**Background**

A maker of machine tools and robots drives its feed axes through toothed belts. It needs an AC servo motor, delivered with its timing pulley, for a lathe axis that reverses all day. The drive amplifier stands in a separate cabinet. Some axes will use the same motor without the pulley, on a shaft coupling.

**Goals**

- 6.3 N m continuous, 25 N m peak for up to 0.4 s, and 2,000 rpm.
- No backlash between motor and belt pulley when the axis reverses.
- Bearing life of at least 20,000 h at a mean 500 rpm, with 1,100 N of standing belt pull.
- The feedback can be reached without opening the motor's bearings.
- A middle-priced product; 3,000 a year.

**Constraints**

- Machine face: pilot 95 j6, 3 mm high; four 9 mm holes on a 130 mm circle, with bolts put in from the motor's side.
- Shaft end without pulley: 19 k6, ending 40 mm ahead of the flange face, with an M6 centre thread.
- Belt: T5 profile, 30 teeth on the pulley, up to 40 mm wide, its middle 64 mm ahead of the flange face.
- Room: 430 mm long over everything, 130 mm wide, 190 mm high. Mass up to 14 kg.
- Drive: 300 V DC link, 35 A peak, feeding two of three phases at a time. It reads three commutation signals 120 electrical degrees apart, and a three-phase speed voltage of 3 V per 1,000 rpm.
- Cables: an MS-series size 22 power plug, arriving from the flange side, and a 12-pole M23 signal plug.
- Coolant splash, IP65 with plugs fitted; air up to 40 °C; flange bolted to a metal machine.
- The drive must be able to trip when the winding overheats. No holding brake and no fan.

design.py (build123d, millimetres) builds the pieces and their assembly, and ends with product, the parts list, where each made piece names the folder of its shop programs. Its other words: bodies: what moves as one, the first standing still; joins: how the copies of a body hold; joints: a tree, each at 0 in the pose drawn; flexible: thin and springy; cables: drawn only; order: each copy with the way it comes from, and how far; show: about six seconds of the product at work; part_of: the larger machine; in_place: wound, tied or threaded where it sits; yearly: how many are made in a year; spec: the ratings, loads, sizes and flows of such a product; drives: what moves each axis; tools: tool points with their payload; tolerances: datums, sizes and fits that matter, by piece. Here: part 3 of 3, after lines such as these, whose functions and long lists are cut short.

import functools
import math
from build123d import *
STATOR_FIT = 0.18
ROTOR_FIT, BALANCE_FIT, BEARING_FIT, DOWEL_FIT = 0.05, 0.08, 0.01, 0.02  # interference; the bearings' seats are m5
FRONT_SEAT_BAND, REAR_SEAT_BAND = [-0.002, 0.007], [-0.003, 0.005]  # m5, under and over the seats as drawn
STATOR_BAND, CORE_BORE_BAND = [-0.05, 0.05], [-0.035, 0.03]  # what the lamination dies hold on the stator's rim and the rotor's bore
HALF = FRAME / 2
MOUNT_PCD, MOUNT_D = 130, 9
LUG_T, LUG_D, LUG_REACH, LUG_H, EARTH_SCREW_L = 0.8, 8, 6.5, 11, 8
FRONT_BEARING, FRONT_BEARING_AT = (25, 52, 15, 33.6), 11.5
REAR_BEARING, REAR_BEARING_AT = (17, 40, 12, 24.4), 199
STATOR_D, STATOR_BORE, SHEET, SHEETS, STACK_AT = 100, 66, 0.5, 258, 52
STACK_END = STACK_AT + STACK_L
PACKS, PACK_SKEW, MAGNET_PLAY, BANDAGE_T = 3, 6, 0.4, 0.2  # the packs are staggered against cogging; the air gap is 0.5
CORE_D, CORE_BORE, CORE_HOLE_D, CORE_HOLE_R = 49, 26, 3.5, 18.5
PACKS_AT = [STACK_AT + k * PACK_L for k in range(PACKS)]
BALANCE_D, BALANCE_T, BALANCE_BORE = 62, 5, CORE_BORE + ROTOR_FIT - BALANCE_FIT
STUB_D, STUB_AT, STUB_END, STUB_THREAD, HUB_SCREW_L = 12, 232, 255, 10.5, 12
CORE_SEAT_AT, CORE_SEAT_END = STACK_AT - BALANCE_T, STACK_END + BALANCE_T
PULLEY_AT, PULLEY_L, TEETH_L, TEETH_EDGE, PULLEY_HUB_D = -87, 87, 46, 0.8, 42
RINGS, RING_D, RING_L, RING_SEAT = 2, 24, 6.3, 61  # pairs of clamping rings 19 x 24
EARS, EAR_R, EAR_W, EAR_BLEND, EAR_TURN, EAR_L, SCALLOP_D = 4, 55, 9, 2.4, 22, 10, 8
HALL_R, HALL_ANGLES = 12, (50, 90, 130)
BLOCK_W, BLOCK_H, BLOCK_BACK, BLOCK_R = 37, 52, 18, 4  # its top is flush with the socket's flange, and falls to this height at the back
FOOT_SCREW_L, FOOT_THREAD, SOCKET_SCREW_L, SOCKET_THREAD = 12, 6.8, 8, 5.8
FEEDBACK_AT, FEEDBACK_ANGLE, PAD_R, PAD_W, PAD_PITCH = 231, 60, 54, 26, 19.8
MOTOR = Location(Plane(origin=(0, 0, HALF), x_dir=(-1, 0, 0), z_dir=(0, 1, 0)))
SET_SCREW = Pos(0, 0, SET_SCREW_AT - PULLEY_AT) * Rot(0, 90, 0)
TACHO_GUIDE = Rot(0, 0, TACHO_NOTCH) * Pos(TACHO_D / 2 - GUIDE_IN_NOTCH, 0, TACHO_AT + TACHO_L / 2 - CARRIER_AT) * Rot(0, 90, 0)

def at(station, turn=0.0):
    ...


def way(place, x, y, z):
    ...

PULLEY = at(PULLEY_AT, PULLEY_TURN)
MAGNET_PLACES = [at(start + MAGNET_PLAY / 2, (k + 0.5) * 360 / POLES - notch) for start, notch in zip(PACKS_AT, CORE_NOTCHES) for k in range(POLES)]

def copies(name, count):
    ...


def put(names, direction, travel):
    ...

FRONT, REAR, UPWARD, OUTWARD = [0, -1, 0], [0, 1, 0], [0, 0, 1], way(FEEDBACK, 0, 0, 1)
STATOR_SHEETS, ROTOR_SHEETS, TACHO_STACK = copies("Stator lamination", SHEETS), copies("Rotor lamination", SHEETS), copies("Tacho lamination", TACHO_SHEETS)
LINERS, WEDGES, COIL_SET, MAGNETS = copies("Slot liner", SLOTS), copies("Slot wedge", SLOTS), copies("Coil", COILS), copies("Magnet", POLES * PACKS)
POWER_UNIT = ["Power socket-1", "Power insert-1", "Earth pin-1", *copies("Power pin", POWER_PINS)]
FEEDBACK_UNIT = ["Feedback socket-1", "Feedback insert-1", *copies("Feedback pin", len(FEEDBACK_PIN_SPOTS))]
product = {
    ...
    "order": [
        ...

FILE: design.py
        {"group": "rotor", "steps": [
            {"put": ["Shaft-1"]},
            put("Balance plate-1", REAR, STUB_END - CORE_SEAT_AT + 5),  # both plates are heated to 200 C, and slide on without touching
            put(copies("Core key", PACKS), way(MOTOR, 1, 0, 0), 10),
            *[put(f"@rotor pack {k + 1}", REAR, STUB_END - start + 5) for k, start in enumerate(PACKS_AT)],  # warmed to 180 C, and pressed home
            *[put(magnet, way(place, 1, 0, 0), 20) for magnet, place in zip(MAGNETS, MAGNET_PLACES)],  # north and south by turns, with a north pole beside the key
            put("Balance plate-2", REAR, STUB_END - STACK_END + 5),
            {"put": ["Bandage-1"], "in_place": "wound"},
            put(["Rear bearing inner ring-1", "Rear bearing outer ring-1"], REAR, 65),
            put("Key-1", way(MOTOR, 1, 0, 0), 10),
            put("@front end", FRONT, 80),
            put("Circlip-1", FRONT, 60),
            put("Shaft seal-1", FRONT, 60)]},
        put("@rotor", FRONT, STUB_END + 10),
        put(copies("Front screw", 4), FRONT, 35),
        {"group": "rear end", "steps": [
            {"put": ["Rear shield-1"]},
            put(["Dowel-2", "Rear O-ring-1", "Wave spring-1"], FRONT, 25),
            put("Cover O-ring-1", REAR, 15)]},
        put("@rear end", REAR, 65),
        put(copies("Rear screw", 4), REAR, 70),
        {"group": "carrier", "steps": [{"put": ["Feedback carrier-1"]}, put("Dowel-4", way(at(0, FEEDBACK_ANGLE) * TACHO_GUIDE, 0, 0, 1), 15)]},
        {"group": "tacho stator", "steps": [
            {"put": TACHO_STACK[:1]},
            *[put(sheet, REAR, 2) for sheet in TACHO_STACK[1:]],
            {"put": ["Tacho insulation-1"], "in_place": "poured"},
            {"put": ["Tacho winding-1"], "in_place": "wound"},
            put("@carrier", FRONT, 45)]},
        put("@tacho stator", REAR, 50),
        put(copies("Carrier washer", 3), REAR, 50),
        put(copies("Carrier screw", 3), REAR, 50),  # finger-tight until the timing is set
        {"group": "tacho rotor", "steps": [
            {"put": ["Tacho hub-1"]},
            *[put(piece, REAR, 30) for piece in ("Tacho magnet-1", "Screening disc-1", "Position magnet-1")]]},
        put("@tacho rotor", REAR, 40),
        put("Hub washer-1", REAR, 15),
        put("Hub screw-1", REAR, 25),
        {"group": "board", "steps": [{"put": ["Hall board-1"]}, put(copies("Hall latch", len(HALL_ANGLES)), FRONT, 15), put(["Signal header-1", "Tacho header-1"], REAR, 15)]},
        put("@board", REAR, 20),
        put(copies("Board screw", 3), REAR, 20),  # with the shaft driven, the carrier is turned to the motor's voltage and the board to the tacho's; then all six screws are locked
        put("Feedback gasket-1", OUTWARD, 15),
        put(FEEDBACK_UNIT, OUTWARD, 25),
        put(copies("Feedback screw", 4), OUTWARD, 35),
        put(["Signal plug-1", "Tacho plug-1"], REAR, 15),
        put("Cover-1", REAR, 35),
        put(copies("Cover screw", EARS), REAR, 50),
        {"group": "earth screw", "steps": [{"put": ["Earth screw-1"]}, *[put(piece, [0, 0, -1], EARTH_SCREW_L + LUG_H) for piece in ("Earth washer-2", "Earth lug-1", "Earth washer-1")]]},
        put("@earth screw", UPWARD, 25),
        put("Power gasket-1", UPWARD, 20),
        put("Connector block-1", UPWARD, 25),
        put(copies("Foot screw", 2), UPWARD, BLOCK_H + 10),
        # The front screws go into their niches from the side, and take a stub-arm key
        *[{"put": [screw], "path": [[0, 0, FOOT_SCREW_L + 0.2], [side * 10, 0, 0]]} for screw, side in (("Foot screw-3", -1), ("Foot screw-4", 1))],
        put("Power gasket-2", FRONT, 15),
        put(POWER_UNIT, FRONT, 20),
        put(copies("Socket screw", 4), FRONT, 35),
        put("Nameplate-1", [1, 0, 0], 10),
        put(copies("Drive rivet", 2), [1, 0, 0], 10),
        put("Warning sign-1", [1, 0, 0], 10),
        put("Pulley-1", FRONT, 45),
        *[put(piece, FRONT, RING_SEAT + 10) for piece in reversed(copies("Clamping ring", RINGS))],
        put("Thrust sleeve-1", FRONT, 60),
        put("End washer-1", FRONT, 15),
        put("Central screw-1", FRONT, 80),
        put("Set screw-1", way(PULLEY * SET_SCREW, 0, 0, 1), 20),
    ],
    "show": [
        {"move": {"shaft": 360}, "seconds": 2},
        {"move": {"shaft": -90}, "seconds": 1.5},
        {"move": {"shaft": 0}, "seconds": 0.7},
        {"move": {"shaft": 1080}, "seconds": 2, "steady": True},
    ],
    "tolerances": {
        "Shaft": {"features": [
            {"at": [0, (bore + BEARING_FIT) / 2, station + width / 2], "size": band}
            for (bore, _, width, _), station, band in ((FRONT_BEARING, FRONT_BEARING_AT, FRONT_SEAT_BAND), (REAR_BEARING, REAR_BEARING_AT, REAR_SEAT_BAND))]},
        "Balance plate": {"features": [{"at": [BALANCE_BORE / 2, 0, BALANCE_T / 2], "size": "H7"}]},
        "Rotor lamination": {"features": [{"at": [-CORE_BORE / 2, 0, SHEET / 2], "size": CORE_BORE_BAND}]},
        "Stator lamination": {"features": [{"at": [(STATOR_D + STATOR_FIT) / 2, 0, SHEET / 2], "size": STATOR_BAND}]},
    },
    "spec": {
        "size": [390, 115, 170], "grams": 11900, "volts": 300, "watts": 1300, "ip": 65,  # sealed once both plugs are on
        "mates": [["Front shield-1", f"PCD {MOUNT_PCD}"]],
        "loads": [{"on": "Pulley-1", "newtons": 1100, "way": [0, 0, -1], "at": [0, PULLEY_AT + TEETH_L / 2, HALF]}, {"joint": "shaft", "newton_metres": 25}],  # the belt is tensioned for the peak torque
    },
}
